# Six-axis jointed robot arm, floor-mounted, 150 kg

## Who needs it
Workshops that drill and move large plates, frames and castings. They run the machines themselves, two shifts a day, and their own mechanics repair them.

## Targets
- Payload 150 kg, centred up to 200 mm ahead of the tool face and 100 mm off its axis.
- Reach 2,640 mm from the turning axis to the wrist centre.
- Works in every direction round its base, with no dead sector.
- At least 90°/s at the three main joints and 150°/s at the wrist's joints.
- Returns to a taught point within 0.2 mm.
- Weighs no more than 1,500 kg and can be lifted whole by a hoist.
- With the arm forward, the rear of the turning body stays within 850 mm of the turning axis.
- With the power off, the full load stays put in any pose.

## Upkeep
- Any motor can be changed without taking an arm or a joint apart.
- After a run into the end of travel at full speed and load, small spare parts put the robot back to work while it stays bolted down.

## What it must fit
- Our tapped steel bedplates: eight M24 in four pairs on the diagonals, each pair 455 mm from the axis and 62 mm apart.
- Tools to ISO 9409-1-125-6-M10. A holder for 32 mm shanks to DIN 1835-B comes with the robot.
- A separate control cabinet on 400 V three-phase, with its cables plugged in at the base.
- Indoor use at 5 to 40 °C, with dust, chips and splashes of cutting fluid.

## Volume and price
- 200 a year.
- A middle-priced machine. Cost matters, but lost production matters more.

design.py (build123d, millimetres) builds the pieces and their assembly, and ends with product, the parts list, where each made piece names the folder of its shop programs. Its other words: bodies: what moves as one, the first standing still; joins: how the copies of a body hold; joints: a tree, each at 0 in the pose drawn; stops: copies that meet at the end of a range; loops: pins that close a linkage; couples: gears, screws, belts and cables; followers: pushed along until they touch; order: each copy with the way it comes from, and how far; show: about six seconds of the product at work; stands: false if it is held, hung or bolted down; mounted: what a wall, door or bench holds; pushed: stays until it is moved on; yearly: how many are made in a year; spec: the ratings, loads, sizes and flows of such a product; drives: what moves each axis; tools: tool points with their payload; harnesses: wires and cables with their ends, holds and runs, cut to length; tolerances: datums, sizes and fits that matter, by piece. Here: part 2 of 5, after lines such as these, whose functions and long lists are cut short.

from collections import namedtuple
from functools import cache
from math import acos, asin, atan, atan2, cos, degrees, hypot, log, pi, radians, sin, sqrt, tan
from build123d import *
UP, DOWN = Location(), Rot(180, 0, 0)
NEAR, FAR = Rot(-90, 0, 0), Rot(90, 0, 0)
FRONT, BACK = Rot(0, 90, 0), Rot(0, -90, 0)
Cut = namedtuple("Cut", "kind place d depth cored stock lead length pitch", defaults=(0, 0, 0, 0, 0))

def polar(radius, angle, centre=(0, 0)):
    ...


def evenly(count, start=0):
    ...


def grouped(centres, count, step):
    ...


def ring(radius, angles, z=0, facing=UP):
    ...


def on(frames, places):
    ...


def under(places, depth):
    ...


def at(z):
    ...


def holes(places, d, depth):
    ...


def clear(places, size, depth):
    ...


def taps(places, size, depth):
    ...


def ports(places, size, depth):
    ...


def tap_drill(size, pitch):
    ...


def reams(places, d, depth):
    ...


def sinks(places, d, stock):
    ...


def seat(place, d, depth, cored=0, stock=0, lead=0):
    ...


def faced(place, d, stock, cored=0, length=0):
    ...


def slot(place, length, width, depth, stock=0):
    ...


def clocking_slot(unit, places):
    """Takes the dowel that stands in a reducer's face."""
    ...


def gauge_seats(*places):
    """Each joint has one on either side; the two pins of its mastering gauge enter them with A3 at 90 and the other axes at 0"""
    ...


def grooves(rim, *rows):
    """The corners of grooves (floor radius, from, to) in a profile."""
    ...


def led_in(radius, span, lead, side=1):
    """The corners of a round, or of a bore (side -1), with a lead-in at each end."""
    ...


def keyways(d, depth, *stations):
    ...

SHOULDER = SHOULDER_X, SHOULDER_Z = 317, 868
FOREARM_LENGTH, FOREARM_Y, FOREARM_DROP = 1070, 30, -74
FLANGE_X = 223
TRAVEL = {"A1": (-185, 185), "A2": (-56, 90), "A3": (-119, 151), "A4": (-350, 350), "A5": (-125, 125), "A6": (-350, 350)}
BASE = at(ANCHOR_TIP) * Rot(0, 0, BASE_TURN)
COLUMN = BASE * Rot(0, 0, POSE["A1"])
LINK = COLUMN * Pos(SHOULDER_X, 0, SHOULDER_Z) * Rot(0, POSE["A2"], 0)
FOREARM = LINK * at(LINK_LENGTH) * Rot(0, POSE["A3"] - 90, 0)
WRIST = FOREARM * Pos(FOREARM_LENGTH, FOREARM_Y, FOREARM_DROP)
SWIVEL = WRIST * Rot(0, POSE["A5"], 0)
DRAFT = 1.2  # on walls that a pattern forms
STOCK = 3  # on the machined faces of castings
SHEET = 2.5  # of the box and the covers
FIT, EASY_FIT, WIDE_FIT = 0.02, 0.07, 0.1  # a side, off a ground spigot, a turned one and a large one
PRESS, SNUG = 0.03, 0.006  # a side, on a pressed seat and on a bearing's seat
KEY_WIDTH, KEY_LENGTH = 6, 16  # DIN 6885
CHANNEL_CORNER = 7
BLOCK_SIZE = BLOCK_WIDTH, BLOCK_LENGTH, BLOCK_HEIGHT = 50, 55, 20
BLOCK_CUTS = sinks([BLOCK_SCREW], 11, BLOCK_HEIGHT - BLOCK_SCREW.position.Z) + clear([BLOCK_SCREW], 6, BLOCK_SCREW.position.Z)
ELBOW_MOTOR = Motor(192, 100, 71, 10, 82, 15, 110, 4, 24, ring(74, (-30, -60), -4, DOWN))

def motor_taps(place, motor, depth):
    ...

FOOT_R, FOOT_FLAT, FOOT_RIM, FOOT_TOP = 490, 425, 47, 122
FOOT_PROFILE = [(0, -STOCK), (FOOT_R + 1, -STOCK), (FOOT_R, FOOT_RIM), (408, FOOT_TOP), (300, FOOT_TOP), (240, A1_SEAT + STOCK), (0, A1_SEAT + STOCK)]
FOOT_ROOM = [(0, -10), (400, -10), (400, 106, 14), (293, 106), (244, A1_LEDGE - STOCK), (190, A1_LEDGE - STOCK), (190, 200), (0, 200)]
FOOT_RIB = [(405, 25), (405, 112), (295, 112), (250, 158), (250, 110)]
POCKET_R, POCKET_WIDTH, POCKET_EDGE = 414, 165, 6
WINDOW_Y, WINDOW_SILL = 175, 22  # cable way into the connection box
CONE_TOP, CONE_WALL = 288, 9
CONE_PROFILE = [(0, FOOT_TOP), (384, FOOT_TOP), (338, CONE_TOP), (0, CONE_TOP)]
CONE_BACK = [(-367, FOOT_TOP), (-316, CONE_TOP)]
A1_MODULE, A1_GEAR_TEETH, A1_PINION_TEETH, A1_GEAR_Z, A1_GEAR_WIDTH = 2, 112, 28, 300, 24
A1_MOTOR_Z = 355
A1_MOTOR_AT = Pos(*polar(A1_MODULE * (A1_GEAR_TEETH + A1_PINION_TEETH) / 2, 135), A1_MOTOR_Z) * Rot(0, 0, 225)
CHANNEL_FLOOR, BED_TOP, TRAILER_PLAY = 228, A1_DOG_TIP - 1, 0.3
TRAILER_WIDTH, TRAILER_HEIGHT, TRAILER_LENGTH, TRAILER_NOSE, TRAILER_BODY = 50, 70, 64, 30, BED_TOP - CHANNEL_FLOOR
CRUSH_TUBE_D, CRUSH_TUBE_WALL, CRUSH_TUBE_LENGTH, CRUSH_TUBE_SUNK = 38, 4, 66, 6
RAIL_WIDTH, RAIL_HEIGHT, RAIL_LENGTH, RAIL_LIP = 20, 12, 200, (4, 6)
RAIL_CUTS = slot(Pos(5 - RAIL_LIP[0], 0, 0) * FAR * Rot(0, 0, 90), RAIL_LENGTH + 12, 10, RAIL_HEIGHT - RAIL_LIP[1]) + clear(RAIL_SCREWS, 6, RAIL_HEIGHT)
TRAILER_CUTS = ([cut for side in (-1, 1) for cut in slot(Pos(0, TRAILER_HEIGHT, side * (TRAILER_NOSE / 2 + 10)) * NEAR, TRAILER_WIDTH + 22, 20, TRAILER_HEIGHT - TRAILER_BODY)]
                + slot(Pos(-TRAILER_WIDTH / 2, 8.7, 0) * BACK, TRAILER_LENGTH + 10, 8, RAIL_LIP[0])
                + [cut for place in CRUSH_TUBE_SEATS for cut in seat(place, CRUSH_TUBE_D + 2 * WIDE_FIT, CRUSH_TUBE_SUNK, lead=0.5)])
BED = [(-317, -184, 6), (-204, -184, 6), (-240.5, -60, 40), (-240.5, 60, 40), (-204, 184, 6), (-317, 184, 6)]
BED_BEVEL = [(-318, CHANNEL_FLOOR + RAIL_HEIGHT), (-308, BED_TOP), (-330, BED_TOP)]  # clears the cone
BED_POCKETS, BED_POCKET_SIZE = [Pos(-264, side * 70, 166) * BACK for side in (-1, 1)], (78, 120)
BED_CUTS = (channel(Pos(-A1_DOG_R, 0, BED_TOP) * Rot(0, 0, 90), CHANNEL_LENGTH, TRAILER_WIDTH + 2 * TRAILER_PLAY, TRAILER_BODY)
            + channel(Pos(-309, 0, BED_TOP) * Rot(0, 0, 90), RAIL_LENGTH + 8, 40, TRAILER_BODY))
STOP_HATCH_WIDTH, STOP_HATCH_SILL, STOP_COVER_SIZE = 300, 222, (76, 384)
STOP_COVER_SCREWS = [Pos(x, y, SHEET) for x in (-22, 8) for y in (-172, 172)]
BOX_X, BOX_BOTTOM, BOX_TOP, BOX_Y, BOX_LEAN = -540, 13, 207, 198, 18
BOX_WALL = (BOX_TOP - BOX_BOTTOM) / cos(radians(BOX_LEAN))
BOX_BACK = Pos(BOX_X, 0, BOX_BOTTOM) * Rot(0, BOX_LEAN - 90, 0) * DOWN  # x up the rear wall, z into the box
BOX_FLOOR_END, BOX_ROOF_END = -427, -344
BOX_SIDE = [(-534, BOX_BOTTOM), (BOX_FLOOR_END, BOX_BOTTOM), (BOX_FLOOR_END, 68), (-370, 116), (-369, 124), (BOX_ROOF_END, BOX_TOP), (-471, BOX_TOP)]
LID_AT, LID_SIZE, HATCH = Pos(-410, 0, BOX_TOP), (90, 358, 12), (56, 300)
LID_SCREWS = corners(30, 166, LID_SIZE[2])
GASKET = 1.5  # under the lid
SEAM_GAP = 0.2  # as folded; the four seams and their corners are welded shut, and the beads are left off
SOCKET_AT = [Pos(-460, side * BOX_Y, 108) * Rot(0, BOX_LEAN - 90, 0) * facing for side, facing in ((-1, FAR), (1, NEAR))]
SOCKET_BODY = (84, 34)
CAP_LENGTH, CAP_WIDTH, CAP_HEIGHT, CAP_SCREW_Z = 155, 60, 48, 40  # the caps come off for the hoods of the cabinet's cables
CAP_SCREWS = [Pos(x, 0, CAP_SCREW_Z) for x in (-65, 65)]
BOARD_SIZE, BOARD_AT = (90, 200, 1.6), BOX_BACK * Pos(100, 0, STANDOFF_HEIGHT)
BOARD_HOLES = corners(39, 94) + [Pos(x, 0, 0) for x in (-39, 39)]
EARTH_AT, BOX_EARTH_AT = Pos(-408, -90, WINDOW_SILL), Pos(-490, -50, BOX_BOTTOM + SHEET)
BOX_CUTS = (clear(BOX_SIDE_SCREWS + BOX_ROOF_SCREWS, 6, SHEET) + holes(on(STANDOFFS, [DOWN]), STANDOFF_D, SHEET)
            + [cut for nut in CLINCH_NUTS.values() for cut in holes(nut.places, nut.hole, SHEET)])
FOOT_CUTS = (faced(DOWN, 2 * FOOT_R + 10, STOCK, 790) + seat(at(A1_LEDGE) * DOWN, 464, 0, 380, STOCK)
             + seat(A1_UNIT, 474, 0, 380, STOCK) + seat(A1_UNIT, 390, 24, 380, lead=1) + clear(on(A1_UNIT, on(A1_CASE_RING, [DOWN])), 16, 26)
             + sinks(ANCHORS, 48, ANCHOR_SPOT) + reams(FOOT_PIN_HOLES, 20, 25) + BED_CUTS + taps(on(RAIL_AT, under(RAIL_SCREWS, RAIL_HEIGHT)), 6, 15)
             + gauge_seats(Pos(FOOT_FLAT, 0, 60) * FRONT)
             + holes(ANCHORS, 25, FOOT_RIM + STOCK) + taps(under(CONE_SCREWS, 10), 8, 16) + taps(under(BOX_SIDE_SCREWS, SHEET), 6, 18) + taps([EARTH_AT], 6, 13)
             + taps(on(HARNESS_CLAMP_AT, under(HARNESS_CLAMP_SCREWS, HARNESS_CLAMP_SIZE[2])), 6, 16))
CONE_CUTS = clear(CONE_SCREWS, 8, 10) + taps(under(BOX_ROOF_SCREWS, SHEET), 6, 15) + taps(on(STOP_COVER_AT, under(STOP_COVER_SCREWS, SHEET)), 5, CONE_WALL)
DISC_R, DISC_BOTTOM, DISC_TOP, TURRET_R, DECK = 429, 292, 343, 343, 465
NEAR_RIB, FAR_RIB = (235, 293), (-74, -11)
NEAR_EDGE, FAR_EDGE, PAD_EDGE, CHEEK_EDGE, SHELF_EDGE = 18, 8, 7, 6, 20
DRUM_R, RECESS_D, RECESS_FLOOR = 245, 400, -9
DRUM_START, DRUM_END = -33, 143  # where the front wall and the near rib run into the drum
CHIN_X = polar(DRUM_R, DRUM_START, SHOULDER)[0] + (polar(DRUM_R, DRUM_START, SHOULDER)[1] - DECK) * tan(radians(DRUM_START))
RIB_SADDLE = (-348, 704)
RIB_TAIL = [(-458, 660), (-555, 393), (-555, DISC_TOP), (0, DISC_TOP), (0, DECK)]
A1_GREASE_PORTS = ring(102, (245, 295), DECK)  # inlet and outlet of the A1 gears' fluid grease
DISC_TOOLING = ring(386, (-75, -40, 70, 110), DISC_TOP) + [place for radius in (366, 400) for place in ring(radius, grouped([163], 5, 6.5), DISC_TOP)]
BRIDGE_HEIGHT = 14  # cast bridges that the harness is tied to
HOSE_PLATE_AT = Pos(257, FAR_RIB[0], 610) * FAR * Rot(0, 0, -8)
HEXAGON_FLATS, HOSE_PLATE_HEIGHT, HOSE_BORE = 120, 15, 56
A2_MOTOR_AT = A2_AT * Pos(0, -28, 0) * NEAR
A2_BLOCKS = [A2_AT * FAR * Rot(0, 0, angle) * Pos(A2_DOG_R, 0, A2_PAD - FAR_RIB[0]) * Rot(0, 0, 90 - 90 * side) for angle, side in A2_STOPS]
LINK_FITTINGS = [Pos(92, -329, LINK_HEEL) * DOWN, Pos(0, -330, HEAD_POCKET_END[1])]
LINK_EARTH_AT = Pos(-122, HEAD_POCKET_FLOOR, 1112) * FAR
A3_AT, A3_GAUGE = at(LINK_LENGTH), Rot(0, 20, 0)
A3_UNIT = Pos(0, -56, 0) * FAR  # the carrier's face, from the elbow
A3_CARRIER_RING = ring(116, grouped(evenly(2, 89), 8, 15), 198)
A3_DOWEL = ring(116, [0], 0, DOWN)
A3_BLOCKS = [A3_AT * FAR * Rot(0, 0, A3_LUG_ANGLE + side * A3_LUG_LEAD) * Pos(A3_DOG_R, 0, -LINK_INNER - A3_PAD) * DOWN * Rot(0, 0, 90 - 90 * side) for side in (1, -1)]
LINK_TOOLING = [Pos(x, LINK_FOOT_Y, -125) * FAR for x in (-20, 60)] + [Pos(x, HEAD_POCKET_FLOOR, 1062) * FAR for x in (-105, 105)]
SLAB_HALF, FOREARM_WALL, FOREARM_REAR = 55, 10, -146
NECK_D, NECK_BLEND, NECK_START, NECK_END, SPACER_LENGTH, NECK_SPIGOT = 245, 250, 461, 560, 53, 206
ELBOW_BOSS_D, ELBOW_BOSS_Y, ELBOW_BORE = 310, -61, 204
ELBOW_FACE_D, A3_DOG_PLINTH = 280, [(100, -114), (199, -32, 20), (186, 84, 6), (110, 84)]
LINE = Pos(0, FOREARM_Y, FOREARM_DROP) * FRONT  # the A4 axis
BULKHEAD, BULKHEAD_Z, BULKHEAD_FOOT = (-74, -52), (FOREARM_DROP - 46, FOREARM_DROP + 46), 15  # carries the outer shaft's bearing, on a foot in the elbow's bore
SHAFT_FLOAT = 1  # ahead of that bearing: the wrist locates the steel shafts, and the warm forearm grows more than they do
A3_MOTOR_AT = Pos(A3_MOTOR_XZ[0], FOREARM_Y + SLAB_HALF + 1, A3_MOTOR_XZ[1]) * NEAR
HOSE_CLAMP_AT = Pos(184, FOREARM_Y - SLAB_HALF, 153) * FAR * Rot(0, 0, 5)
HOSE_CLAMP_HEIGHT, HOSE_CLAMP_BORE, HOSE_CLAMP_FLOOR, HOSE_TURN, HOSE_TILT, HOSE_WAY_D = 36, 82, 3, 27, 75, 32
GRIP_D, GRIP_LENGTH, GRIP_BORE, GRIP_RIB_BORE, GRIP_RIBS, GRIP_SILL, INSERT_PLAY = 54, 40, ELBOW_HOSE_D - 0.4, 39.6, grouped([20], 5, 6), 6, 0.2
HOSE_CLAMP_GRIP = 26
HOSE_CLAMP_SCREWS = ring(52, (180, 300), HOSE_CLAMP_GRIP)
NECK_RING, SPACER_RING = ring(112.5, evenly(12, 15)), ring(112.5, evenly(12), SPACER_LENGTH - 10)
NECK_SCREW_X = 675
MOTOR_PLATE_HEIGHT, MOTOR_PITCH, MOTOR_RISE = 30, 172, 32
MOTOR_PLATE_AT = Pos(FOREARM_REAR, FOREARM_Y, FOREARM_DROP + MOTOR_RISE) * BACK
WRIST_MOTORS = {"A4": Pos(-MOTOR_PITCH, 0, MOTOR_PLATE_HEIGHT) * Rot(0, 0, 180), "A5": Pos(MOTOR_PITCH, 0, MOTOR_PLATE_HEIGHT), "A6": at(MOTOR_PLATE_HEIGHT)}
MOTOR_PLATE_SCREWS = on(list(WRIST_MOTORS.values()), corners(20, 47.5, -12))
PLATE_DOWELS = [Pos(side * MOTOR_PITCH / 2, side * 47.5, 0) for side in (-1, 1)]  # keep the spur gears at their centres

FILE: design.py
FOREARM_CUTS = (
    reams(on(MOTOR_PLATE_AT, PLATE_DOWELS), 6, 9) + gauge_seats(A3_GAUGE * Pos(0, -43, ELBOW_BOSS_D / 2 + 1))
    + faced(A3_UNIT * at(5), ELBOW_FACE_D + 3, STOCK, ELBOW_BORE) + seat(A3_UNIT * at(5), 260, 5, ELBOW_BORE, lead=1)
    + taps(on(A3_UNIT, under(A3_CARRIER_RING, 198)), 12, 25) + clocking_slot(A3_UNIT, A3_DOWEL)
    + faced(A3_MOTOR_AT, 196, STOCK, length=196) + seat(A3_MOTOR_AT, ELBOW_MOTOR.spigot, 17, 100, lead=0.5) + motor_taps(A3_MOTOR_AT, ELBOW_MOTOR, 16)
    + [cut for place in on(A3_MOTOR_AT, under(ELBOW_MOTOR.sockets, 4)) for cut in seat(place * DOWN, 32, 17)]
    + faced(MOTOR_PLATE_AT, 120, STOCK, length=530) + taps(on(MOTOR_PLATE_AT, under(MOTOR_PLATE_SCREWS, 18)), 6, 15)
    + seat(LINE * at(BULKHEAD[0]) * DOWN, 68 - 2 * SNUG, 15 + SHAFT_FLOAT, 60, lead=0.5)
    + faced(LINE * at(NECK_END), NECK_D + 4, STOCK, 190) + seat(LINE * at(NECK_END), NECK_SPIGOT, 6, 190, lead=1) + taps(on(LINE * at(NECK_END), under(SPACER_RING, SPACER_LENGTH - 10)), 8, 21)
    + taps(on(HOSE_CLAMP_AT, under(HOSE_CLAMP_SCREWS, HOSE_CLAMP_GRIP)), 8, 20))
# The strap screws bottom in pockets of the insert: they close its halves on the hose and lock them in the clamp.
STRAP_SCREWS, STRAP_LENGTH, STRAP_SPARE = [Rot(0, 0, angle) * Pos(HEXAGON_FLATS / 2, 0, HOSE_CLAMP_HEIGHT / 2) * FRONT for angle in (90, -30)], 25, 1.5
HOSE_CLAMP_CUTS = (seat(at(HOSE_CLAMP_HEIGHT), HOSE_CLAMP_BORE, HOSE_CLAMP_HEIGHT - HOSE_CLAMP_FLOOR, lead=1)
                   + slot(Rot(0, 0, HOSE_TURN) * Pos(46, 0, HOSE_CLAMP_HEIGHT), 90, GRIP_D + 2 * INSERT_PLAY, HOSE_CLAMP_HEIGHT - GRIP_SILL)
                   + slot(Rot(0, 0, HOSE_TURN) * Pos(-11, 0, HOSE_CLAMP_FLOOR), 52, HOSE_WAY_D, HOSE_CLAMP_FLOOR + 0.5)
                   + sinks(HOSE_CLAMP_SCREWS, 14, HOSE_CLAMP_HEIGHT - HOSE_CLAMP_GRIP) + clear(HOSE_CLAMP_SCREWS, 8, HOSE_CLAMP_GRIP))
STRAP_CUTS = taps(STRAP_SCREWS, 10, 20)
NECK_SPIGOT_END = [(97, -5), (NECK_SPIGOT / 2 - WIDE_FIT, -5, 1), (NECK_SPIGOT / 2 - WIDE_FIT, 0), (NECK_D / 2, 0, 2)]
SPACER_PROFILE = NECK_SPIGOT_END + [(NECK_D / 2, SPACER_LENGTH, 2), (NECK_SPIGOT / 2, SPACER_LENGTH, 1), (NECK_SPIGOT / 2, SPACER_LENGTH - 6), (97, SPACER_LENGTH - 6)]
SPACER_CUTS = sinks(SPACER_RING, 14, 10) + clear(SPACER_RING, 8, SPACER_LENGTH - 10) + taps(on(at(SPACER_LENGTH), NECK_RING), 8, 22)

# ---------------------------------------------------------------- A4 and A5 share one size of reducer
WRIST_CASE = [(65.1, 16), (80 - FIT, 16, 1), (80 - FIT, 53), (95, 53), (95, 75), (65.1, 75)]
WRIST_OUTPUT = [(26.1, 1), (34, 1), (34, 0), (65 - FIT, 0, 1), (65 - FIT, 62), (26.1, 62), (26.1, 40.1), (32.1, 40.1), (32.1, 19.9), (26.1, 19.9)]
WRIST_INPUT = [(26, 3), (26, 20), (32, 20), (32, 40), (26, 40)]
WRIST_CASE_RING = ring(87.5, evenly(11, 180), 66)
WRIST_OUTPUT_RING = ring(52, evenly(8, 22.5), 62)
WRIST_DOWEL = ring(52, [90], 0, DOWN)
A4_FACE = 758
A4_UNIT = LINE * at(A4_FACE) * DOWN
A5_UNIT = Pos(0, 60, 0) * NEAR
A4_HOUSING_X = NECK_END + SPACER_LENGTH
A4_HOUSING_PROFILE = NECK_SPIGOT_END + [(NECK_D / 2, 102, 1), (102.5, 102), (102.5, 152, 1.5), (95, 152, 1), (95, 138), (85, 138), (85, 129), (80, 129), (80, 92, 1), (97, 92)]
A4_HOUSING_CUTS = (sinks(on(at(NECK_SCREW_X - A4_HOUSING_X), NECK_RING), 14, 40) + clear(on(NECK_RING, [DOWN]), 8, 63)
                   + taps(on(at(A4_FACE - A4_HOUSING_X) * DOWN, under(WRIST_CASE_RING, 13)), 8, 20) + gauge_seats(Pos(-102.5, 0, 127) * BACK))


def output_cuts(unit):
    return taps(on(unit, under(WRIST_OUTPUT_RING, 62)), 10, 21) + clocking_slot(unit, WRIST_DOWEL)


# ---------------------------------------------------------------- wrist drive: three shafts in one another, mitre gears and 8M belts
SHAFT_D, MIDDLE_D, OUTER_D, TUBE_WALL = 20, 30, 40, 4
A5_APEX, A6_APEX = -200, -180
# The mitre gears are spiral, a right hand with a left. After hardening each pair is sent out to be lapped together and marked.
# A peel shim behind each gear sets the pair to its contact pattern and backlash.
# The spiral is mild, so that a three-axis mill reaches both flanks and the thrust parts the gears in either direction
BEVEL_MODULE, BEVEL_TEETH, BEVEL_FACE, BEVEL_BACK, BEVEL_KEY, SHIM = 3, 22, 12, 48, 38, 1
BEVEL_SPIRAL, BEVEL_PRESSURE, RIGHT_HAND, LEFT_HAND = 20, 25, 1, -1
BACKLASH, BEVEL_ADDENDUM, BEVEL_DEDENDUM, BEVEL_BACKLASH = 0.06, 0.85, 1.04, 0.05  # in modules; the last is that of a pair
BEVEL_CONE = BEVEL_MODULE * BEVEL_TEETH / sqrt(2)
# Lip seals, O-rings and thread sealant on the tube gear's set screw shut the mitre gears' fluid grease in. The seals are led over keyways and shoulders on a fitting sleeve.
SHAFT_SEAL_D, SHAFT_SEAL_WIDTH, LIP_LEAD = 35, 7, (1.2, 2)
HUB_D, HUB_SEAT_D, HUB_SEAL_D, HUB_SEAL_WIDTH, HUB_SEAL_DEPTH = 55, 50, 75, 8, 8.3
# The tube gear runs in a 6811 against a collar behind its teeth, and in a 6010 that locates it. The wrist body is warmed to take them.
HUB_COLLAR_D, HUB_COLLAR_END, HUB_LAND_D = 60, 47, HUB_D - 2 * EASY_FIT  # the 6811 passes the seal's land without touching it
CORD, CORD_GROOVE, CORD_DEPTH, CARTRIDGE_RING, SWIVEL_RING = 2.5, 3.4, 1.9, 71, 80


def bevel_point(along, height):
    return (along + height) / sqrt(2), (along - height) / sqrt(2)


def cord_groove(bore, z):
    """The groove of an O-ring on a spigot that enters this bore."""
    return grooves(bore / 2 - EASY_FIT, (bore / 2 - CORD_DEPTH, z - CORD_GROOVE / 2, z + CORD_GROOVE / 2))


BEVEL_TOE, BEVEL_TIP = BEVEL_CONE - BEVEL_FACE, BEVEL_ADDENDUM * BEVEL_MODULE
BEVEL_RIM = [bevel_point(BEVEL_TOE, -4), bevel_point(BEVEL_TOE, BEVEL_TIP * BEVEL_TOE / BEVEL_CONE), bevel_point(BEVEL_CONE, BEVEL_TIP), bevel_point(BEVEL_CONE, -5.5)]
BEVEL_NOSE, BEVEL_SHOULDER = BEVEL_RIM[0][1], BEVEL_BACK - SHIM
BEVEL_PROFILE = [(SHAFT_D / 2, BEVEL_NOSE, 0.5), *BEVEL_RIM, (18, BEVEL_RIM[-1][1]), (18, BEVEL_SHOULDER), (SHAFT_D / 2, BEVEL_SHOULDER, 0.5)]
HUB_BEARING, HUB_END, NOSE_SEAL_FLOOR = FOREARM_LENGTH + A5_APEX - A4_FACE - 16, 111, 35
HUB_COLLAR = [(HUB_COLLAR_D / 2, BEVEL_MODULE * BEVEL_TEETH - HUB_COLLAR_D / 2), (HUB_COLLAR_D / 2, HUB_COLLAR_END, 0.5)]
HUB_LAND = [(HUB_D / 2, HUB_COLLAR_END), (HUB_D / 2, HUB_COLLAR_END + 10), (HUB_LAND_D / 2, HUB_COLLAR_END + 11), (HUB_LAND_D / 2, HUB_BEARING - SHIM - 1),
            (HUB_D / 2 - 0.3, HUB_BEARING - SHIM), (HUB_SEAT_D / 2, HUB_BEARING - SHIM)]
TUBE_BEVEL_PROFILE = [(MIDDLE_D / 2, NOSE_SEAL_FLOOR), (SHAFT_SEAL_D / 2, NOSE_SEAL_FLOOR), (SHAFT_SEAL_D / 2, BEVEL_NOSE, 0.5), *BEVEL_RIM[:-1], *HUB_COLLAR, *HUB_LAND,
                      (HUB_SEAT_D / 2, HUB_END, 1), (MIDDLE_D / 2, HUB_END, 0.5)]
BEVEL_LOCK, TUBE_BEVEL_LOCK = Pos(-18, 0, 42) * BACK, Pos(-HUB_D / 2, 0, 70) * BACK
A6_BEARING = 70
GEAR_SPACER_PROFILE = [(10.05, BEVEL_BACK, 0.3), (13, BEVEL_BACK, 0.3), (13, A6_BEARING, 0.3), (10.05, A6_BEARING, 0.3)]  # sets the last mitre gear and takes its thrust
BELT_PITCH, BELT_WIDTH, BELT_BACK, BELT_CORDS = 8, 12, 2.4, 0.686
SMALL_TEETH, LARGE_TEETH, PULLEY_FACE = 22, 28, 18
Groove = namedtuple("Groove", "depth root flank tip")  # ISO 13050 H8M: radius at the root, angle of the flanks, radius at the tips
GROOVES = {SMALL_TEETH: Groove(3.3, 2.675, 11.3, 0.87), LARGE_TEETH: Groove(3.6, 2.63, 7, 1.02)}


def pulley_radius(teeth):
    return BELT_PITCH * teeth / (2 * pi) - BELT_CORDS


def pulley_rim(teeth):
    radius = pulley_radius(teeth)
    return [(radius, 0, 1), (radius, PULLEY_FACE), (radius + 3, PULLEY_FACE), (radius + 3, PULLEY_FACE + 2)]


PULLEY_PROFILE = [(SHAFT_D / 2, 0, 0.5), *pulley_rim(SMALL_TEETH), (SHAFT_D / 2, 20, 0.5)]
A5_PULLEY_PROFILE = [(MIDDLE_D / 2 + FIT, 13), (18, 13), (18, 12), (21 - SNUG, 12), (21 - SNUG, 0, 0.5), *pulley_rim(LARGE_TEETH), (25, 20), (25, 32, 0.5), (MIDDLE_D / 2 + FIT, 32, 0.5)]
A4_PULLEY_PROFILE = [(OUTER_D / 2 + FIT, 9), (23.5 - SNUG, 9), (23.5 - SNUG, 0, 0.5), *pulley_rim(LARGE_TEETH), (30, 20), (30, 31), (24, 31), (24, 32), (OUTER_D / 2 + FIT, 32, 0.5)]
PULLEY_LOCK = Pos(GROOVES[SMALL_TEETH].depth - pulley_radius(SMALL_TEETH), 0, 10) * BACK
A5_PULLEY_LOCK, A4_PULLEY_LOCK = Pos(-25, 0, 26) * BACK, Pos(-30, 0, 25.5) * BACK
A5_PULLEY_X, A4_PULLEY_X, SPUR_X = -140, -106, -171
SPUR_MODULE, SPUR_TEETH, SPUR_WIDTH, SPUR_BACKLASH = 1, MOTOR_RISE, 13, 0.08
SPUR_PROFILE = [(SHAFT_D / 2, 0, 0.5), (17, 0, 0.5), (17, SPUR_WIDTH, 0.5), (14.5, SPUR_WIDTH), (14.5, 19, 0.3), (SHAFT_D / 2, 19, 0.3)]
SPUR_LOCK = Pos(0, -14.5, 16) * FAR
KEY_SUNK, LOW_KEY_SUNK, KEY_ROOM, LOW_KEY_ROOM = 3.5, 2.5, 2.8, 1.7
OUTER_SPAN, MIDDLE_SPAN, INNER_SPAN = (-96, 707), (-127, 834), (SPUR_X, 950)
TAIL_D, TAIL_END = SHAFT_D - 2 * FIT, A5_PULLEY_X + 14  # no anvil backs the inner shaft in the wrist, so its rear bearing slides on to this tail and is bonded
SHAFT_LEAD = (0.4, 2)  # across and along, on the ends of the long shafts and their bores
# A bush lifts the whirling speed of the inner shaft from 2,100 to 4,500 rpm, the middle shaft's own give counted; it runs at 3,200.
# It drops down a drilled way from the middle shaft's front end, and a sizing mandrel presses it into a reamed seat, down to the step.
STEADY_X, STEADY_D, STEADY_LENGTH, STEADY_WAY = 614, 23, 20, 23.5
STEADY_CUTS = holes([at(MIDDLE_SPAN[1])], STEADY_WAY, MIDDLE_SPAN[1] - STEADY_X - STEADY_LENGTH) + reams([at(MIDDLE_SPAN[1])], STEADY_D, MIDDLE_SPAN[1] - STEADY_X)
OUTER_KEYS, MIDDLE_KEYS, INNER_KEYS = (-85, 692), (-117, 810), (SPUR_X + 10, FOREARM_LENGTH + A6_APEX + BEVEL_KEY)
OUTER_SHAFT_CUTS = keyways(OUTER_D, LOW_KEY_SUNK, *OUTER_KEYS)
MIDDLE_SHAFT_CUTS = keyways(MIDDLE_D, LOW_KEY_SUNK, *MIDDLE_KEYS)
INNER_SHAFT_PROFILE = [(0, INNER_SPAN[0]), *led_in(TAIL_D / 2, INNER_SPAN, LIP_LEAD)[:2], (TAIL_D / 2, TAIL_END), (SHAFT_D / 2, TAIL_END),
                       *led_in(SHAFT_D / 2, INNER_SPAN, LIP_LEAD)[2:], (0, INNER_SPAN[1])]
INNER_SHAFT_CUTS = keyways(SHAFT_D, LOW_KEY_SUNK, INNER_KEYS[0]) + keyways(SHAFT_D, KEY_SUNK, INNER_KEYS[1])
CROSS_END, CROSS_BEARINGS, CROSS_SEAL_FLOOR, CROSS_JOURNAL = 154, (BEVEL_BACK, 118), 70, (27, 130)
CROSS_KEYS = (BEVEL_KEY, CROSS_END - 10)
CROSS_SHAFT_PROFILE = [(0, 27), *led_in(SHAFT_D / 2, CROSS_JOURNAL, LIP_LEAD)[:2], (10, 130), (13, 130), (13, 134), (10, 134), (10, CROSS_END, 0.5), (0, CROSS_END)]
CROSS_SHAFT_CUTS = keyways(SHAFT_D, KEY_SUNK, *CROSS_KEYS)
CROSS_BORE = [(21 - SNUG, 130, 0.5), (21 - SNUG, 118), (18, 118), (18, 116), (15, 116), (15, CROSS_SEAL_FLOOR), (SHAFT_SEAL_D / 2, CROSS_SEAL_FLOOR), (SHAFT_SEAL_D / 2, 60, 0.7),
              (21 - SNUG, 60), (21 - SNUG, 49, 0.5)]
CARTRIDGE_RING_Z, TRUNNION_RING_Z = 111, 64
CARTRIDGE_PROFILE = [(37.5 - EASY_FIT, 49, 1), *cord_groove(75, CARTRIDGE_RING_Z), (37.5 - EASY_FIT, 120), (52, 120), (52, 130, 1), *CROSS_BORE]
CARTRIDGE_SCREWS = ring(45, evenly(4, 45), 130)
CARTRIDGE_CUTS = clear(CARTRIDGE_SCREWS, 6, 10)
# The reducer alone locates A5. The 6824's inner ring slides on the greased trunnion, and a wave spring keeps the bearing on its shoulder in the wrist.
FLOAT_Z, FLOAT_GAP, WAVE_BORE, WAVE_D, WAVE_STRIP, WAVES = 100, 2.5, 121, 128, 0.8, 8
TRUNNION_PROFILE = [(42 - EASY_FIT, 49, 1), *cord_groove(84, TRUNNION_RING_Z), (42 - EASY_FIT, 74), (60 - FIT, 74, 1), (60 - FIT, FLOAT_Z + FLOAT_GAP),
                    (64.5, FLOAT_Z + FLOAT_GAP), (64.5, 105), (28, 105), (28, 130, 1), *CROSS_BORE]
TRUNNION_SCREWS = ring(51, evenly(6, 30), 105)
TRUNNION_CUTS = clear(TRUNNION_SCREWS, 8, 31)
A5_CROSS, A6_CROSS = Pos(A5_APEX, 0, 0) * NEAR, Pos(A6_APEX, 0, 0) * FAR

# ---------------------------------------------------------------- wrist
WRIST_R, WRIST_REAR, WRIST_SEAM, WRIST_EDGE = 105, -260, 135, 24
FORK_GAP, FORK_RELIEF, STUB_D, STUB_END = 76.5, 83, 165, -318
FORK_EDGE, FORK_BOSS_D = 20, 170
# The neck seal runs on a hardened and ground sleeve, whose nose leads the lip on
SEAL_LAND, SLEEVE_BORE, SLEEVE_NOSE, SLEEVE_LEAD = 16, 152, 8, (3.5, 7)
WEAR_SLEEVE_PROFILE = [(STUB_D / 2 - SLEEVE_LEAD[0], -SLEEVE_NOSE), (STUB_D / 2, SLEEVE_LEAD[1] - SLEEVE_NOSE), (STUB_D / 2, SEAL_LAND),
                       (SLEEVE_BORE / 2, SEAL_LAND, 1), (SLEEVE_BORE / 2, -SLEEVE_NOSE)]
# The hand runs into a saddle of polyurethane, 95 Shore A, on either face of the crotch. It stops the rated load from full speed before metal meets
# After a blow the saddle is renewed, by its two screws with the hand swung away, and the axis is mastered again.
CROTCH_ANGLE, CROTCH_DEPTH, CROTCH_WALL = TRAVEL["A5"][1] + 4, 92.5, 20
A5_BUFFER_MEETS, A5_BUFFER_REACH, A5_BUFFER_SIZE, A5_BUFFER_FLOOR = TRAVEL["A5"][1] + 0.7, 140, (46, 162, 40), 6
A5_BUFFERS = [facing * Rot(0, CROTCH_ANGLE, 0) * Pos(A5_BUFFER_REACH, 0, -CROTCH_DEPTH) for facing in (UP, DOWN)]
A5_BUFFER_SADDLE = A5_BUFFERS[0].inverse() * Rot(0, A5_BUFFER_MEETS, 0) * FRONT
A5_BUFFER_NOTCH_D, A5_BUFFER_NOTCH = 84, Pos(-44, 0, 0)  # round the gear's hood
# Two pegs locate the saddle. Its screws stand in open corners and tighten on headed steel bushes
A5_BUFFER_SPAN, A5_BUFFER_ROOM, PEG_D, PEG_PLAY, PEG_LENGTH = 140, 12, 8, 0.3, 5
LIMITER_D, LIMITER_HEAD_D, LIMITER_HEAD = 8, 13, 1
A5_BUFFER_PEGS, A5_BUFFER_BUSHES = ([Pos(x, side * A5_BUFFER_SPAN / 2, 0) for side in (-1, 1)] for x in (-2, 13))
A5_BUFFER_CORNERS = [place * Pos(A5_BUFFER_ROOM, side * A5_BUFFER_ROOM, 0) for place, side in zip(A5_BUFFER_BUSHES, (-1, 1))]
A5_BUFFER_SCREWS = on(A5_BUFFER_BUSHES, [at(A5_BUFFER_FLOOR + LIMITER_HEAD)])
A5_BUFFER_CUTS = holes(on(A5_BUFFER_BUSHES, [at(A5_BUFFER_FLOOR)]), LIMITER_D + 0.5, A5_BUFFER_FLOOR)
PEG_PROFILE = [(0, -PEG_LENGTH), ((PEG_D - PEG_PLAY) / 2, -PEG_LENGTH, 1), ((PEG_D - PEG_PLAY) / 2, 0), (0, 0)]


def crotch_point(z, wall=0):
    """The point at a height on the crotch's upper face, or a wall's thickness behind it."""
    return (z * cos(radians(CROTCH_ANGLE)) - CROTCH_DEPTH - wall) / sin(radians(CROTCH_ANGLE)), z


def both_halves(upper):
    return upper + [(x, -z, *radius) for x, z, *radius in reversed(upper)]


CROTCH = both_halves([(120, 110), crotch_point(110), crotch_point(32), (-124, 32), (-108, 9)])
WRIST_ROOM = both_halves([(-246, 88, 12), (*crotch_point(88, CROTCH_WALL), 8), crotch_point(18, CROTCH_WALL), (-138, 18)])
# The inner shaft's mitre gear stands forward of that room, under a round hood; its mate and their cartridge have a recess in the wall
GEAR_HOOD = [(0, -170), (47, -170), (47, -147), (26, -128.5), (0, -128.5)]
GEAR_WAY = [(0, -180), (37.5, -180), (37.5, -148.5), (27, -138), (0, -138)]
GEAR_RECESS_D = 79
# Each cartridge's boss runs on into the crotch's wall, and backs the buffers' seats
CROSS_BOSS_R, CROSS_BOSS_SPAN = 50, (60, 110)
CROSS_BOSS_BACK = [polar(CROSS_BOSS_R, angle) for angle in (CROTCH_ANGLE, 180, -CROTCH_ANGLE)]
CROSS_BOSS_WEB = both_halves([polar(55, CROTCH_ANGLE - 90, CROSS_BOSS_BACK[0]), (68, 15)])[::-1]
BELT_FLOOR, BELT_WAY = 120, 108
BELT_POCKET = [(-235, 77, 20), (-70, 77, 8), (-108, 30), (-108, -30), (-70, -77, 8), (-235, -77, 20)]
COVER_HEIGHT, COVER_HOLLOW, COVER_RIM, COVER_RING, COVER_SCREW_Z = 27, 21, 28, 88, 23
COVERS = [Pos(0, WRIST_SEAM, 0) * NEAR, Pos(0, -WRIST_SEAM, 0) * FAR]
COVER_NOSE = ring(COVER_RING, grouped([0], 7, 360 / 11), COVER_SCREW_Z)
COVER_ROWS = [Pos(-53 - 40.5 * k, side * COVER_RING, COVER_SCREW_Z) for side in (-1, 1) for k in range(5)]
NAME_FIELD = (-92, 255, 66)
COVER_CUTS = (faced(Pos(-77, 0, 0) * DOWN, 216, STOCK, length=372) + sinks(COVER_NOSE + COVER_ROWS, 14, 5) + clear(COVER_NOSE + COVER_ROWS, 8, COVER_SCREW_Z + STOCK)
              + seat(Pos(A5_APEX, 0, 0) * DOWN, 68, COVER_HOLLOW + 1.6))  # room round the rear pulley
WRIST_FACE = Pos(A4_FACE - FOREARM_LENGTH, 0, 0) * FRONT * DOWN
WRIST_PLUGS = [Pos(-220, 0, WRIST_R - 6), Pos(-220, 0, 6 - WRIST_R) * DOWN]  # inlet and outlet of the mitre gears' fluid grease
ROLLER_X, ROLLER_LIFT, ROLLER_SCREW_Z = -115, (28.3, 26.1), 22  # idlers inside the belts; their eccentrics give and take 2 mm of length
ROLLERS = [place * Pos(ROLLER_X, lift, BELT_FLOOR - WRIST_SEAM) for place, lift in zip(COVERS, ROLLER_LIFT)]
WRIST_CUTS = (
    [cut for place in COVERS for cut in faced(place * Pos(-77, 0, 0), 216, STOCK, length=372) + slot(place * Pos(-140, 0, 0), 228, BELT_WAY, WRIST_SEAM - BELT_FLOOR)]
    + seat(COVERS[0], 191, 22, 150) + seat(A5_UNIT * at(53), 160, 39, 150, lead=1) + taps(on(A5_UNIT, under(WRIST_CASE_RING, 13)), 8, 20)
    + seat(COVERS[1], 156, 35, 134) + seat(FAR * at(100), 143, 26, 134) + seat(FAR * at(100), 150 - 2 * SNUG, 16, 143, lead=1)
    + [cut for place in (A5_CROSS, A6_CROSS) for cut in seat(place * at(BELT_FLOOR), 75, 62, 66, lead=1) + taps(on(place, under(CARTRIDGE_SCREWS, 10)), 6, 13)]
    + taps(on(COVERS, under(COVER_ROWS, COVER_SCREW_Z)) + on(COVERS[1], under(COVER_NOSE, COVER_SCREW_Z)), 8, 19)
    + faced(WRIST_FACE * at(6), STUB_D + 10, STOCK, 66) + [Cut("groove", WRIST_FACE * at(6), STUB_D + 24, SEAL_LAND, SLEEVE_BORE + 3 * PRESS)]
    + seat(WRIST_FACE * at(6), 130, 6, 66, lead=1)
    + seat(WRIST_FACE, 80 - 2 * SNUG, 16, 66, lead=0.5) + seat(WRIST_FACE * at(-16), HUB_SEAL_D, HUB_SEAL_DEPTH, 66, lead=0.3)
    + seat(WRIST_FACE * at(-16 - HUB_SEAL_DEPTH), 72 - 2 * SNUG, 43, 66, lead=0.5) + output_cuts(WRIST_FACE)
    + seat(Pos(-138, 0, 0) * BACK, 36, 21, stock=90) + seat(Pos(-138, 0, 0) * BACK, 42 - 2 * SNUG, 18, stock=90)
    + sinks(WRIST_PLUGS, 24, 6) + ports(WRIST_PLUGS, 12, 12) + taps(ROLLERS, 8, 16)
    + taps(on(A5_BUFFERS, A5_BUFFER_BUSHES), 5, 12) + holes(on(A5_BUFFERS, A5_BUFFER_PEGS), PEG_D, PEG_LENGTH + 4)
    + gauge_seats(Pos(-280, 0, STUB_D / 2), Pos(0, -95, WRIST_R)))
SWIVEL_D, SWIVEL_HALF, SWIVEL_NECK, HAND_D, HAND_START, HAND_END = 200, 74, 78, 160, 113, 140
SWIVEL_ROOM = [(0, -90), (38, -90), (38, -48), (74, -48), (86, -36), (86, 16), (76, 26), (48, 26), (35, 43), (35, 90), (0, 90)]
A6_UNIT = Pos(HAND_END, 0, 0) * FRONT
A6_CASE = [(14, -12), (59 - FIT, -12, 1), (59 - FIT, 0), (HAND_D / 2, 0), (HAND_D / 2, 23), (56.1, 23), (56.1, 2), (14, 2)]
A6_OUTPUT = [(0, 30), (14, 30), (14, 2.5), (56 - FIT, 2.5), (56 - FIT, 60, 1), (0, 60)]
A6_INPUT = [(0, 27), (10, 27, 0.5), (10, 82), (13, 82), (13, 128), (13.9, 128), (13.9, 169.9), (0, 169.9)]
A6_CASE_RING = ring(69.5, evenly(10), 23)
SWIVEL_PORT = Pos(-SWIVEL_D / 2, -10, 0) * BACK  # for the last mitre gears' fluid grease
SWIVEL_RIM_CUTS = ports([SWIVEL_PORT], 16, 15) + gauge_seats(Pos(0, -62, SWIVEL_D / 2), Rot(18, 0, 0) * Pos(126, 0, HAND_D / 2))
REDUCER_FACES = [(A5_UNIT, 0), (A6_UNIT * at(-12), 1)]  # each with the gap to the floor of its seat
SWIVEL_RINGS = [*[face * at(-CORD_DEPTH / 2) for face, _ in REDUCER_FACES], FAR * at(TRUNNION_RING_Z)]
SWIVEL_CUTS = (
    faced(NEAR * at(SWIVEL_HALF), SWIVEL_D + 4, STOCK, 70) + seat(NEAR * at(SWIVEL_HALF), 130, 14, 70, lead=1) + output_cuts(A5_UNIT)
    + faced(FAR * at(SWIVEL_HALF), SWIVEL_D + 4, STOCK, 76) + seat(FAR * at(SWIVEL_HALF), 84, 27, 76, lead=1) + taps(on(FAR, under(TRUNNION_SCREWS, 31)), 8, 18)
    + faced(A6_UNIT, HAND_D + 4, STOCK) + seat(A6_UNIT, 118, 13, lead=1) + seat(A6_UNIT * at(-13), 36, 64) + seat(A6_UNIT * at(-13), 42 - 2 * SNUG, 57, 36, lead=0.5)
    + [Cut("groove", face * at(-gap), SWIVEL_RING + CORD + CORD_GROOVE, CORD_DEPTH - gap, SWIVEL_RING + CORD - CORD_GROOVE) for face, gap in REDUCER_FACES]
    + taps(on(A6_UNIT, under(A6_CASE_RING, 23)), 10, 19.5))

# Tool flange to ISO 9409-1-125-6-M10.
FLANGE_AT = Pos(FLANGE_X, 0, 0) * FRONT
FLANGE_RECESS, FLANGE_BACK = 8, 23
FLANGE_PROFILE = [(0, -FLANGE_BACK), (56, -FLANGE_BACK), (56, -26, 0.5), (HAND_D / 2, -26, 1), (HAND_D / 2, 0, 1), (40, 0, 0.5), (40, -FLANGE_RECESS), (0, -FLANGE_RECESS)]
FLANGE_SCREWS = ring(30, grouped((90, 270), 4, 32), 6.5 - FLANGE_BACK)
FLANGE_DOWEL = ring(47, [90], -FLANGE_BACK, DOWN)
HOLDER_DOWELS = ring(29, (0, 180), -FLANGE_RECESS)  # they carry the torque, and come off with the holder
FLANGE_RIM_CUTS = gauge_seats(Rot(0, 0, 18) * Pos(-HAND_D / 2, 0, -12) * BACK)
FLANGE_CUTS = (sinks(FLANGE_SCREWS, 14, 8.5) + clear(FLANGE_SCREWS, 8, 6.5) + taps(ring(62.5, evenly(6, 30)), 10, 16) + reams(ring(62.5, [0]), 10, 10)
               + taps([at(-FLANGE_RECESS)], 12, 15) + reams(HOLDER_DOWELS, 12.02, 10) + reams(FLANGE_DOWEL, 10, 12))
HOLDER_LENGTH, HOLDER_SCREW_Z, HOLDER_SPIGOT, SHANK_D = 148, 40, 7, 32  # bore and two screws for a shank with two flats, DIN 1835-B 32
HOLDER_PROFILE = [(6.75, -HOLDER_SPIGOT), (40 - FIT, -HOLDER_SPIGOT, 1), (40 - FIT, 0), (44, 0), (44, 27), (42.5, 27), (42.5, 29), (44, 29), (56, 129), (58, 129), (61, 138),
                  (61, 141), (55, HOLDER_LENGTH), (SHANK_D / 2, HOLDER_LENGTH, 1), (SHANK_D / 2, HOLDER_SCREW_Z), (6.75, HOLDER_SCREW_Z)]
HOLDER_LOCKS = [Rot(0, 0, 150) * Pos(SHANK_D / 2 + 20.5, 0, HOLDER_LENGTH - z) * FRONT for z in (24, 52)]
HOLDER_CUTS = (reams(on(HOLDER_DOWELS, [at(FLANGE_RECESS - HOLDER_SPIGOT) * DOWN]), 12, 15)
               + holes(on(HOLDER_LOCKS, [at(25)]), 17, 25) + taps(HOLDER_LOCKS, 16, 24))

# ---------------------------------------------------------------- where the wheels sit on their shafts
A1_ROTOR = COLUMN * A1_MOTOR_AT * Rot(0, 0, 180 / A1_PINION_TEETH)
A1_PINION = A1_ROTOR * at(A1_GEAR_Z - 1 - A1_MOTOR_Z)
A2_PINION, A3_PINION = COLUMN * A2_MOTOR_AT * at(-6) * DOWN, FOREARM * A3_MOTOR_AT * at(-6) * DOWN
MOTORS = {axis: FOREARM * MOTOR_PLATE_AT * place for axis, place in WRIST_MOTORS.items()}
MOTOR_FACE_X = FOREARM_REAR - MOTOR_PLATE_HEIGHT
A6_ROTOR = MOTORS["A6"] * Rot(0, 0, 180 / SPUR_TEETH)
SHAFTS = FOREARM * LINE
CROSS_SHAFTS = {"A5 cross shaft": WRIST * A5_CROSS, "A6 cross shaft": WRIST * A6_CROSS, "A6 pivot shaft": SWIVEL * FAR}
PULLEYS = {"A4 rotor": MOTORS["A4"] * at(MOTOR_FACE_X - A4_PULLEY_X - 20), "A5 rotor": MOTORS["A5"] * at(MOTOR_FACE_X - A5_PULLEY_X - 20),
           "A5 cross shaft": WRIST * A5_CROSS * at(CROSS_END - 20), "A6 cross shaft": WRIST * A6_CROSS * at(CROSS_END - 20),
           "A6 pivot shaft": SWIVEL * FAR * at(CROSS_END) * DOWN, "A5 input": WRIST * NEAR * at(CROSS_END) * DOWN}
LEFT_BEVELS = {"A6 shaft": SHAFTS * at(FOREARM_LENGTH + A6_APEX), "A6 input": SWIVEL * FRONT * Rot(0, 0, 5 * 360 / BEVEL_TEETH)}
BEVELS = CROSS_SHAFTS | LEFT_BEVELS
TUBE_BEVEL = SHAFTS * at(FOREARM_LENGTH + A5_APEX) * DOWN
SHAFT_SEALS = [*[("swivel" if "pivot" in body else "wrist", place * at(CROSS_SEAL_FLOOR - SHAFT_SEAL_WIDTH)) for body, place in CROSS_SHAFTS.items()],
               ("A5 shaft", TUBE_BEVEL * at(NOSE_SEAL_FLOOR - SHAFT_SEAL_WIDTH))]
SPURS = {"A6 shaft": SHAFTS * at(SPUR_X), "A6 rotor": A6_ROTOR * at(MOTOR_FACE_X - SPUR_X) * DOWN}
CRUSH_BLOCKS = [*[("column", COLUMN * place) for place in A2_BLOCKS], *[("link arm", LINK * place) for place in A3_BLOCKS]]
EARTHS = [BASE * EARTH_AT, LINK * LINK_EARTH_AT]
PORT_PLUGS = [*[("column", COLUMN * place) for place in A1_GREASE_PORTS], ("swivel", SWIVEL * SWIVEL_PORT)]
BLANKING_PLUGS = [*[("column", COLUMN * place) for place in DISC_TOOLING], *[("link arm", LINK * place) for place in LINK_TOOLING]]
FITTINGS = [("column", COLUMN * HOSE_PLATE_AT * at(HOSE_PLATE_HEIGHT)), *[("link arm", LINK * place) for place in LINK_FITTINGS]]


# ================================================================ modelling features
def chamfered(profile):
    """The corners of a profile, with its chamfers worked in."""
    points = []
    for before, corner, after in zip(profile[-1:] + profile[:-1], profile, profile[1:] + profile[:1]):
        here = Vector(corner[:2])
        ends = [here + (Vector(other[:2]) - here).normalized() * corner[2] for other in (before, after)] if corner[2:] else [here]
        points += [(end.X, end.Y) for end in ends]
    return points


def outline(points):
    with BuildSketch() as sketch:
        with BuildLine():
            Polyline([point[:2] for point in points], close=True)
        make_face()
        for x, y, radius in (point for point in points if point[2:]):
            fillet(sketch.vertices().sort_by_distance((x, y, 0))[0], radius)
    return sketch.sketch


def turned(profile, place=UP, mode=Mode.ADD):
    revolve(place * (Plane.XZ * outline(chamfered(profile))), Axis(place), mode=mode)


def disc(d, z0, z1, place=UP, mode=Mode.ADD):
    with Locations(place * at((z0 + z1) / 2)):
        Cylinder(d / 2, abs(z1 - z0), mode=mode)


def boss(d, y0, y1, centre=(0, 0), mode=Mode.ADD):
    disc(d, y0, y1, Pos(centre[0], 0, centre[1]) * NEAR, mode)


def block(x0, x1, y0, y1, z0, z1, place=UP, mode=Mode.ADD):
    with Locations(place * Pos((x0 + x1) / 2, (y0 + y1) / 2, (z0 + z1) / 2)):
        Box(abs(x1 - x0), abs(y1 - y0), abs(z1 - z0), mode=mode)


def prism(sketch, z0, z1, place=UP, mode=Mode.ADD):
    sketch = outline(sketch) if isinstance(sketch, list) else sketch
    extrude(place * at(z0) * sketch, z1 - z0, dir=Plane(place).z_dir, mode=mode)


def slab(sketch, y0, y1, mode=Mode.ADD):
    """A side view in x and z, drawn out across the robot."""
    prism(sketch, -y1, -y0, FAR, mode)


def rounded(length, width, radius):
    return outline([(i * length / 2, j * width / 2, radius) for i, j in ((-1, -1), (1, -1), (1, 1), (-1, 1))])


def cove(radius):
    """The section of a fillet in the inside corner between +x and +y."""
    return outline([(radius + 1, 0), (0, 0, radius), (0, radius + 1), (-1, radius + 1), (-1, -1), (radius + 1, -1)])


def hexagon(across_flats):
    return [polar(across_flats / sqrt(3), angle) for angle in evenly(6)]


def stadium(length, width):
    with BuildSketch() as sketch:
        SlotOverall(length, width)
    return sketch.sketch


@cache
def cutter(kind, d, depth, cored, stock, lead, length, pitch):
    with BuildPart() as tool:
        if kind == "slot":
            prism(stadium(length, d), -depth, stock)
        elif kind == "channel":
            prism(rounded(length, d, CHANNEL_CORNER), -depth, 1)
        elif length:
            block(-length / 2, length / 2, -d / 2, d / 2, 0, stock + 1)
        elif kind == "tap":
            core = tap_drill(d, pitch) / 2
            turned([(0, 0), (d / 2, 0), (d / 2, -depth), (core, -depth), (core, -depth - 2 * pitch), (0, -depth - 2 * pitch)])
        elif lead:
            turned([(0, 0), (d / 2 + lead, 0), (d / 2, -lead), (d / 2, -depth), (0, -depth)])
        else:
            disc(d, -depth, stock + (kind in ("face", "back")))
        if kind == "groove":
            disc(cored, -depth, 0, mode=Mode.SUBTRACT)
    return tool.part


def machine(cuts):
    add([cut.place * cutter(cut.kind, *cut[2:]) for cut in cuts], mode=Mode.SUBTRACT)


def half_tooth(module, teeth, radius, backlash=BACKLASH):
    """Half the angle that a 20 degree involute tooth takes up at a radius."""
    pressure = radians(20)
    local = acos(min(1, module * teeth / 2 * cos(pressure) / radius))
    return degrees((pi / 2 - backlash) / teeth + tan(pressure) - pressure - tan(local) + local)


@cache
def gear_outline(module, teeth, backlash=BACKLASH):
    root, tip = module * (teeth / 2 - 1.25), module * (teeth / 2 + 1.1)
    start = max(root, module * teeth / 2 * cos(radians(20)))
    flank = [(radius, half_tooth(module, teeth, radius, backlash)) for radius in (start, (start + tip) / 2, tip)]
    with BuildLine() as tooth:
        for side in (-1, 1):
            ThreePointArc([polar(radius, side * half) for radius, half in flank])
        Line(polar(tip, -flank[2][1]), polar(tip, flank[2][1]))
        left, right = flank[0][1], 360 / teeth - flank[0][1]
        floor = [polar(root, left), polar(root, right)]
        Polyline([polar(start, left), *floor, polar(start, right)] if start > root else floor)
    return Face(Wire([edge.rotate(Axis.Z, angle) for angle in evenly(teeth) for edge in tooth.edges()]))


def hub_keyway(bore, room, width=KEY_WIDTH):
    block(0, bore / 2 + room, -width / 2, width / 2, -1, 120, mode=Mode.SUBTRACT)


def keep_bridge(place):
    """Takes a bridge for a cable tie out of a core."""
    prism([(-22, -1), (-10, -1), (-10, 8), (10, 8), (10, -1), (22, -1), (18, BRIDGE_HEIGHT), (-18, BRIDGE_HEIGHT)], -4, 4, place * FAR, Mode.SUBTRACT)


def block_pad(place, height):
    """The cast pad that a crush block is screwed to; it runs on into the lug."""
    extrude(place * Pos(0, BLOCK_LENGTH / 2, 0) * rounded(BLOCK_WIDTH - 14, BLOCK_LENGTH - 10, 3), -height, taper=-DRAFT)


def lock_cuts(place, size, bore):
    """The tapped hole of a hub's set screw."""
    return taps([place], size, round(hypot(place.position.X, place.position.Y) - bore / 2 + 1, 1))


# ================================================================ base
def stop_bed():
    with BuildPart() as bed:
        extrude(at(BED_TOP) * outline(BED), FOOT_TOP - 4 - BED_TOP, taper=-DRAFT)
        slab(BED_BEVEL, -BOX_Y, BOX_Y, Mode.SUBTRACT)
        for place in BED_POCKETS:
            prism(rounded(*BED_POCKET_SIZE, 16), 0, 70, place, Mode.SUBTRACT)
        for cut in BED_CUTS:
            extrude(cut.place * at(STOCK - cut.depth) * rounded(cut.length - 2 * STOCK, cut.d - 2 * STOCK, 5), cut.depth, taper=-DRAFT, mode=Mode.SUBTRACT)
    return bed.part


@cache
def base_foot_skin():
    with BuildPart() as skin:
        turned(FOOT_PROFILE)
        with BuildSketch(Plane.XY.offset(FOOT_RIM)):
            with PolarLocations(POCKET_R + 70, 4, 45):
                RectangleRounded(140, POCKET_WIDTH, 28)
        extrude(amount=80, taper=-2, mode=Mode.SUBTRACT)
        fillet([edge for edge in skin.edges(Select.NEW) if edge.bounding_box().max.Z > FOOT_RIM + 20], POCKET_EDGE)
        with BuildSketch(Plane.XY.offset(-STOCK)):
            Rectangle(2 * FOOT_FLAT + 2, 2 * FOOT_FLAT + 2)
        extrude(amount=200, taper=DRAFT, mode=Mode.INTERSECT)
        for side in (-1, 1):  # ears for the connection box
            block(-452, -415, side * (WINDOW_Y + 3), side * (BOX_Y - SHEET), WINDOW_SILL, 56)
        add(stop_bed())
    return skin.part


@cache
def base_foot_room():
    with BuildPart() as room:
        turned(FOOT_ROOM)
        for angle in (0, 45, 105, 130, 230, 255, 315):
            prism(FOOT_RIB, -7, 7, Rot(0, 0, angle) * FAR, Mode.SUBTRACT)
        slab([(-440, WINDOW_SILL), (-340, WINDOW_SILL), (-340, 104), (-376, 104), (-376, 126), (-440, 126)], -WINDOW_Y, WINDOW_Y)
    return room.part


def make_base_foot():
    with BuildPart() as foot:
        add(base_foot_skin())
        add(base_foot_room(), mode=Mode.SUBTRACT)
        machine(FOOT_CUTS)
    return foot.part


@cache
def base_cone_body(inset=0):
    (x0, z0), (x1, z1) = CONE_BACK
    with BuildPart() as body:
        turned([(max(radius - inset, 0), z) for radius, z in CONE_PROFILE])
        block(-400, -200, inset - BOX_Y, BOX_Y - inset, z0, z1)
        slab([(x0 + inset, z0), (x1 + inset, z1), (-420, z1), (-420, z0)], -300, 300, Mode.SUBTRACT)
        if inset:
            split(bisect_by=Plane.XY.offset(FOOT_TOP + 10))
            disc(610, FOOT_TOP - 5, FOOT_TOP + 10)
            block(-323, -200, inset - BOX_Y, BOX_Y - inset, FOOT_TOP - 5, FOOT_TOP + 10)  # clears the bed of the trailing stop
    return body.part


@cache
def base_cone_skin():
    with BuildPart() as skin:
        add(base_cone_body())
        block(-364, -336, -170, 170, BOX_TOP - SHEET - 15, BOX_TOP - SHEET)  # ledge for the box
        block(-350, -290, -STOP_HATCH_WIDTH / 2, STOP_HATCH_WIDTH / 2, STOP_HATCH_SILL, CONE_TOP, mode=Mode.SUBTRACT)
    return skin.part


def make_base_cone():
    with BuildPart() as cone:
        add(base_cone_skin())
        add(base_cone_body(CONE_WALL), mode=Mode.SUBTRACT)
        machine(CONE_CUTS)
    return cone.part


def box_point(up, inward):
    point = (BOX_BACK * Pos(up, 0, inward)).position
    return point.X, point.Z


def box_section(inset):
    shift, lean = inset / cos(radians(BOX_LEAN)), tan(radians(BOX_LEAN))
    low, high = BOX_BOTTOM + inset, BOX_TOP - inset
    return [(BOX_FLOOR_END, low), *[(BOX_X + shift + (z - BOX_BOTTOM) * lean, z, 2 * SHEET - inset) for z in (low, high)], (BOX_ROOF_END, high)]


def box_side():
    return [box_point(10, 2 * SHEET), *BOX_SIDE, box_point(BOX_WALL - 7, 2 * SHEET)]


def make_connection_box():
    flat_y = BOX_Y - 2 * SHEET
    with BuildPart() as box:
        slab(box_section(0) + box_section(SHEET)[::-1], -flat_y, flat_y)
        for side in (-1, 1):
            edge = BOX_BACK * Pos((BOX_WALL + 3) / 2, side * flat_y, SHEET / 2)
            with BuildSketch(Plane(edge * FAR)):
                Rectangle(BOX_WALL - 17, SHEET)
            revolve(axis=Axis(edge * at(1.5 * SHEET) * Rot(0, side * 90, 0)), revolution_arc=90)
            slab(box_side(), *sorted((side * BOX_Y, side * (BOX_Y - SHEET))))
            for (x, z), end, rise in ((BOX_SIDE[0], BOX_FLOOR_END, SHEET), (BOX_SIDE[-1], BOX_ROOF_END, -SHEET)):
                block(x + 2, end, side * flat_y, side * (BOX_Y - SHEET - SEAM_GAP), z, z + rise)
        prism(rounded(*HATCH, 8), -5, 1, LID_AT, Mode.SUBTRACT)
        for place in SOCKET_AT:
            prism(rounded(SOCKET_BODY[0] + 1, SOCKET_BODY[1] + 1, 3), -5, 1, place, Mode.SUBTRACT)
        machine(BOX_CUTS)
    return box.part

def make_box_lid():
    with BuildPart() as lid:
        prism(rounded(*LID_SIZE[:2], 4), 0, LID_SIZE[2])
        machine(clear(LID_SCREWS, 5, LID_SIZE[2]))
    return lid.part


def make_lid_gasket():
    with BuildPart() as gasket:
        prism(rounded(*LID_SIZE[:2], 4), 0, GASKET)
        prism(rounded(*HATCH, 8), 0, GASKET, mode=Mode.SUBTRACT)
        machine(clear(LID_SCREWS, 5, LID_SIZE[2]))
    return gasket.part


def box_seal():
    """The bead that closes the joint between the box and the raw castings"""
    edge, reach = BOX_SIDE[1:-1], 16
    with BuildPart() as bead:
        for side in (-1, 1):
            slab(edge + [(x + reach, z) for x, z in reversed(edge)], *sorted((side * BOX_Y, side * (BOX_Y - SHEET))))
        for (x, z), rise in ((edge[0], SHEET), (edge[-1], -SHEET)):
            block(x, x + reach, -BOX_Y, BOX_Y, z, z + rise)
        add([base_foot_skin(), base_cone_skin()], mode=Mode.SUBTRACT)
    return bead.part


def make_trailing_stop():
    with BuildPart() as stop:
        Box(TRAILER_WIDTH, TRAILER_HEIGHT, TRAILER_LENGTH, align=(Align.CENTER, Align.MIN, Align.CENTER))
        machine(TRAILER_CUTS)
    return stop.part


def make_crush_tube():
    with BuildPart() as tube:
        disc(CRUSH_TUBE_D, 0, CRUSH_TUBE_LENGTH)
        Hole(CRUSH_TUBE_D / 2 - CRUSH_TUBE_WALL)
    return tube.part


def make_keeper_rail():
    with BuildPart() as rail:
        Box(RAIL_WIDTH, RAIL_HEIGHT, RAIL_LENGTH, align=(Align.MAX, Align.MIN, Align.CENTER))
        machine(RAIL_CUTS)
    return rail.part


def make_stop_cover():
    with BuildPart() as cover:
        prism(rounded(*STOP_COVER_SIZE, 4), 0, SHEET)
        machine(clear(STOP_COVER_SCREWS, 5, SHEET))
    return cover.part


def make_crush_block():
    with BuildPart() as crush:
        Box(*BLOCK_SIZE, align=(Align.CENTER, Align.CENTER, Align.MIN))
        machine(BLOCK_CUTS)
    return crush.part


def socket_cap(hand):
    skew = hand * tan(radians(BOX_LEAN))

    def rim(inset):
        x, y = CAP_LENGTH / 2 - inset, CAP_WIDTH / 2 - inset
        return [(i * x + j * y * skew, j * y, 3) for i, j in ((-1, -1), (1, -1), (1, 1), (-1, 1))]

    with BuildPart() as cap:
        prism(rim(0), 0, CAP_HEIGHT)
        prism(rim(3), 0, CAP_HEIGHT - 3, mode=Mode.SUBTRACT)
        for place in CAP_SCREWS:
            disc(13, -CAP_SCREW_Z, 6, place)
        machine(sinks(CAP_SCREWS, 8, CAP_HEIGHT - CAP_SCREW_Z) + clear(CAP_SCREWS, 4, CAP_SCREW_Z))
    return cap.part


def make_motor_socket_cap():
    return socket_cap(-1)


def make_data_socket_cap():
    return socket_cap(1)


def make_resolver_board():
    with BuildPart() as board:
        Box(*BOARD_SIZE, align=(Align.CENTER, Align.CENTER, Align.MIN))
        with Locations(BOARD_HOLES):
            Hole(1.6)
    return board.part


# ================================================================ column
def head_outline(inset=0):
    back = SHOULDER_X - DRUM_R + inset
    with BuildSketch() as sketch:
        with BuildLine():
            drum = CenterArc(SHOULDER, DRUM_R - inset, DRUM_START, 180 - DRUM_START)
            Polyline(drum @ 1, (back, DECK + inset), (CHIN_X - inset * tan(radians(45 + DRUM_START / 2)), DECK + inset), drum @ 0)
        make_face()
    return sketch.sketch


def near_cheek():
    with BuildPart() as cheek:
        with BuildSketch(Plane.XZ.offset(-NEAR_RIB[1])):
            with BuildLine():
                drum = CenterArc(SHOULDER, DRUM_R, DRUM_START, DRUM_END - DRUM_START)
                sweep_down = TangentArc(drum @ 1, RIB_SADDLE, tangent=drum % 1)
                TangentArc(RIB_SADDLE, RIB_TAIL[0], tangent=sweep_down % 1)
                Polyline(*RIB_TAIL, (CHIN_X, DECK), drum @ 0)
            make_face()
        extrude(amount=NEAR_RIB[1] - NEAR_RIB[0], dir=(0, -1, 0))
        fillet([edge for edge in cheek.faces().sort_by(Axis.Y)[-1].edges() if edge.bounding_box().max.Z > RIB_SADDLE[1] - 1], NEAR_EDGE)
    return cheek.part
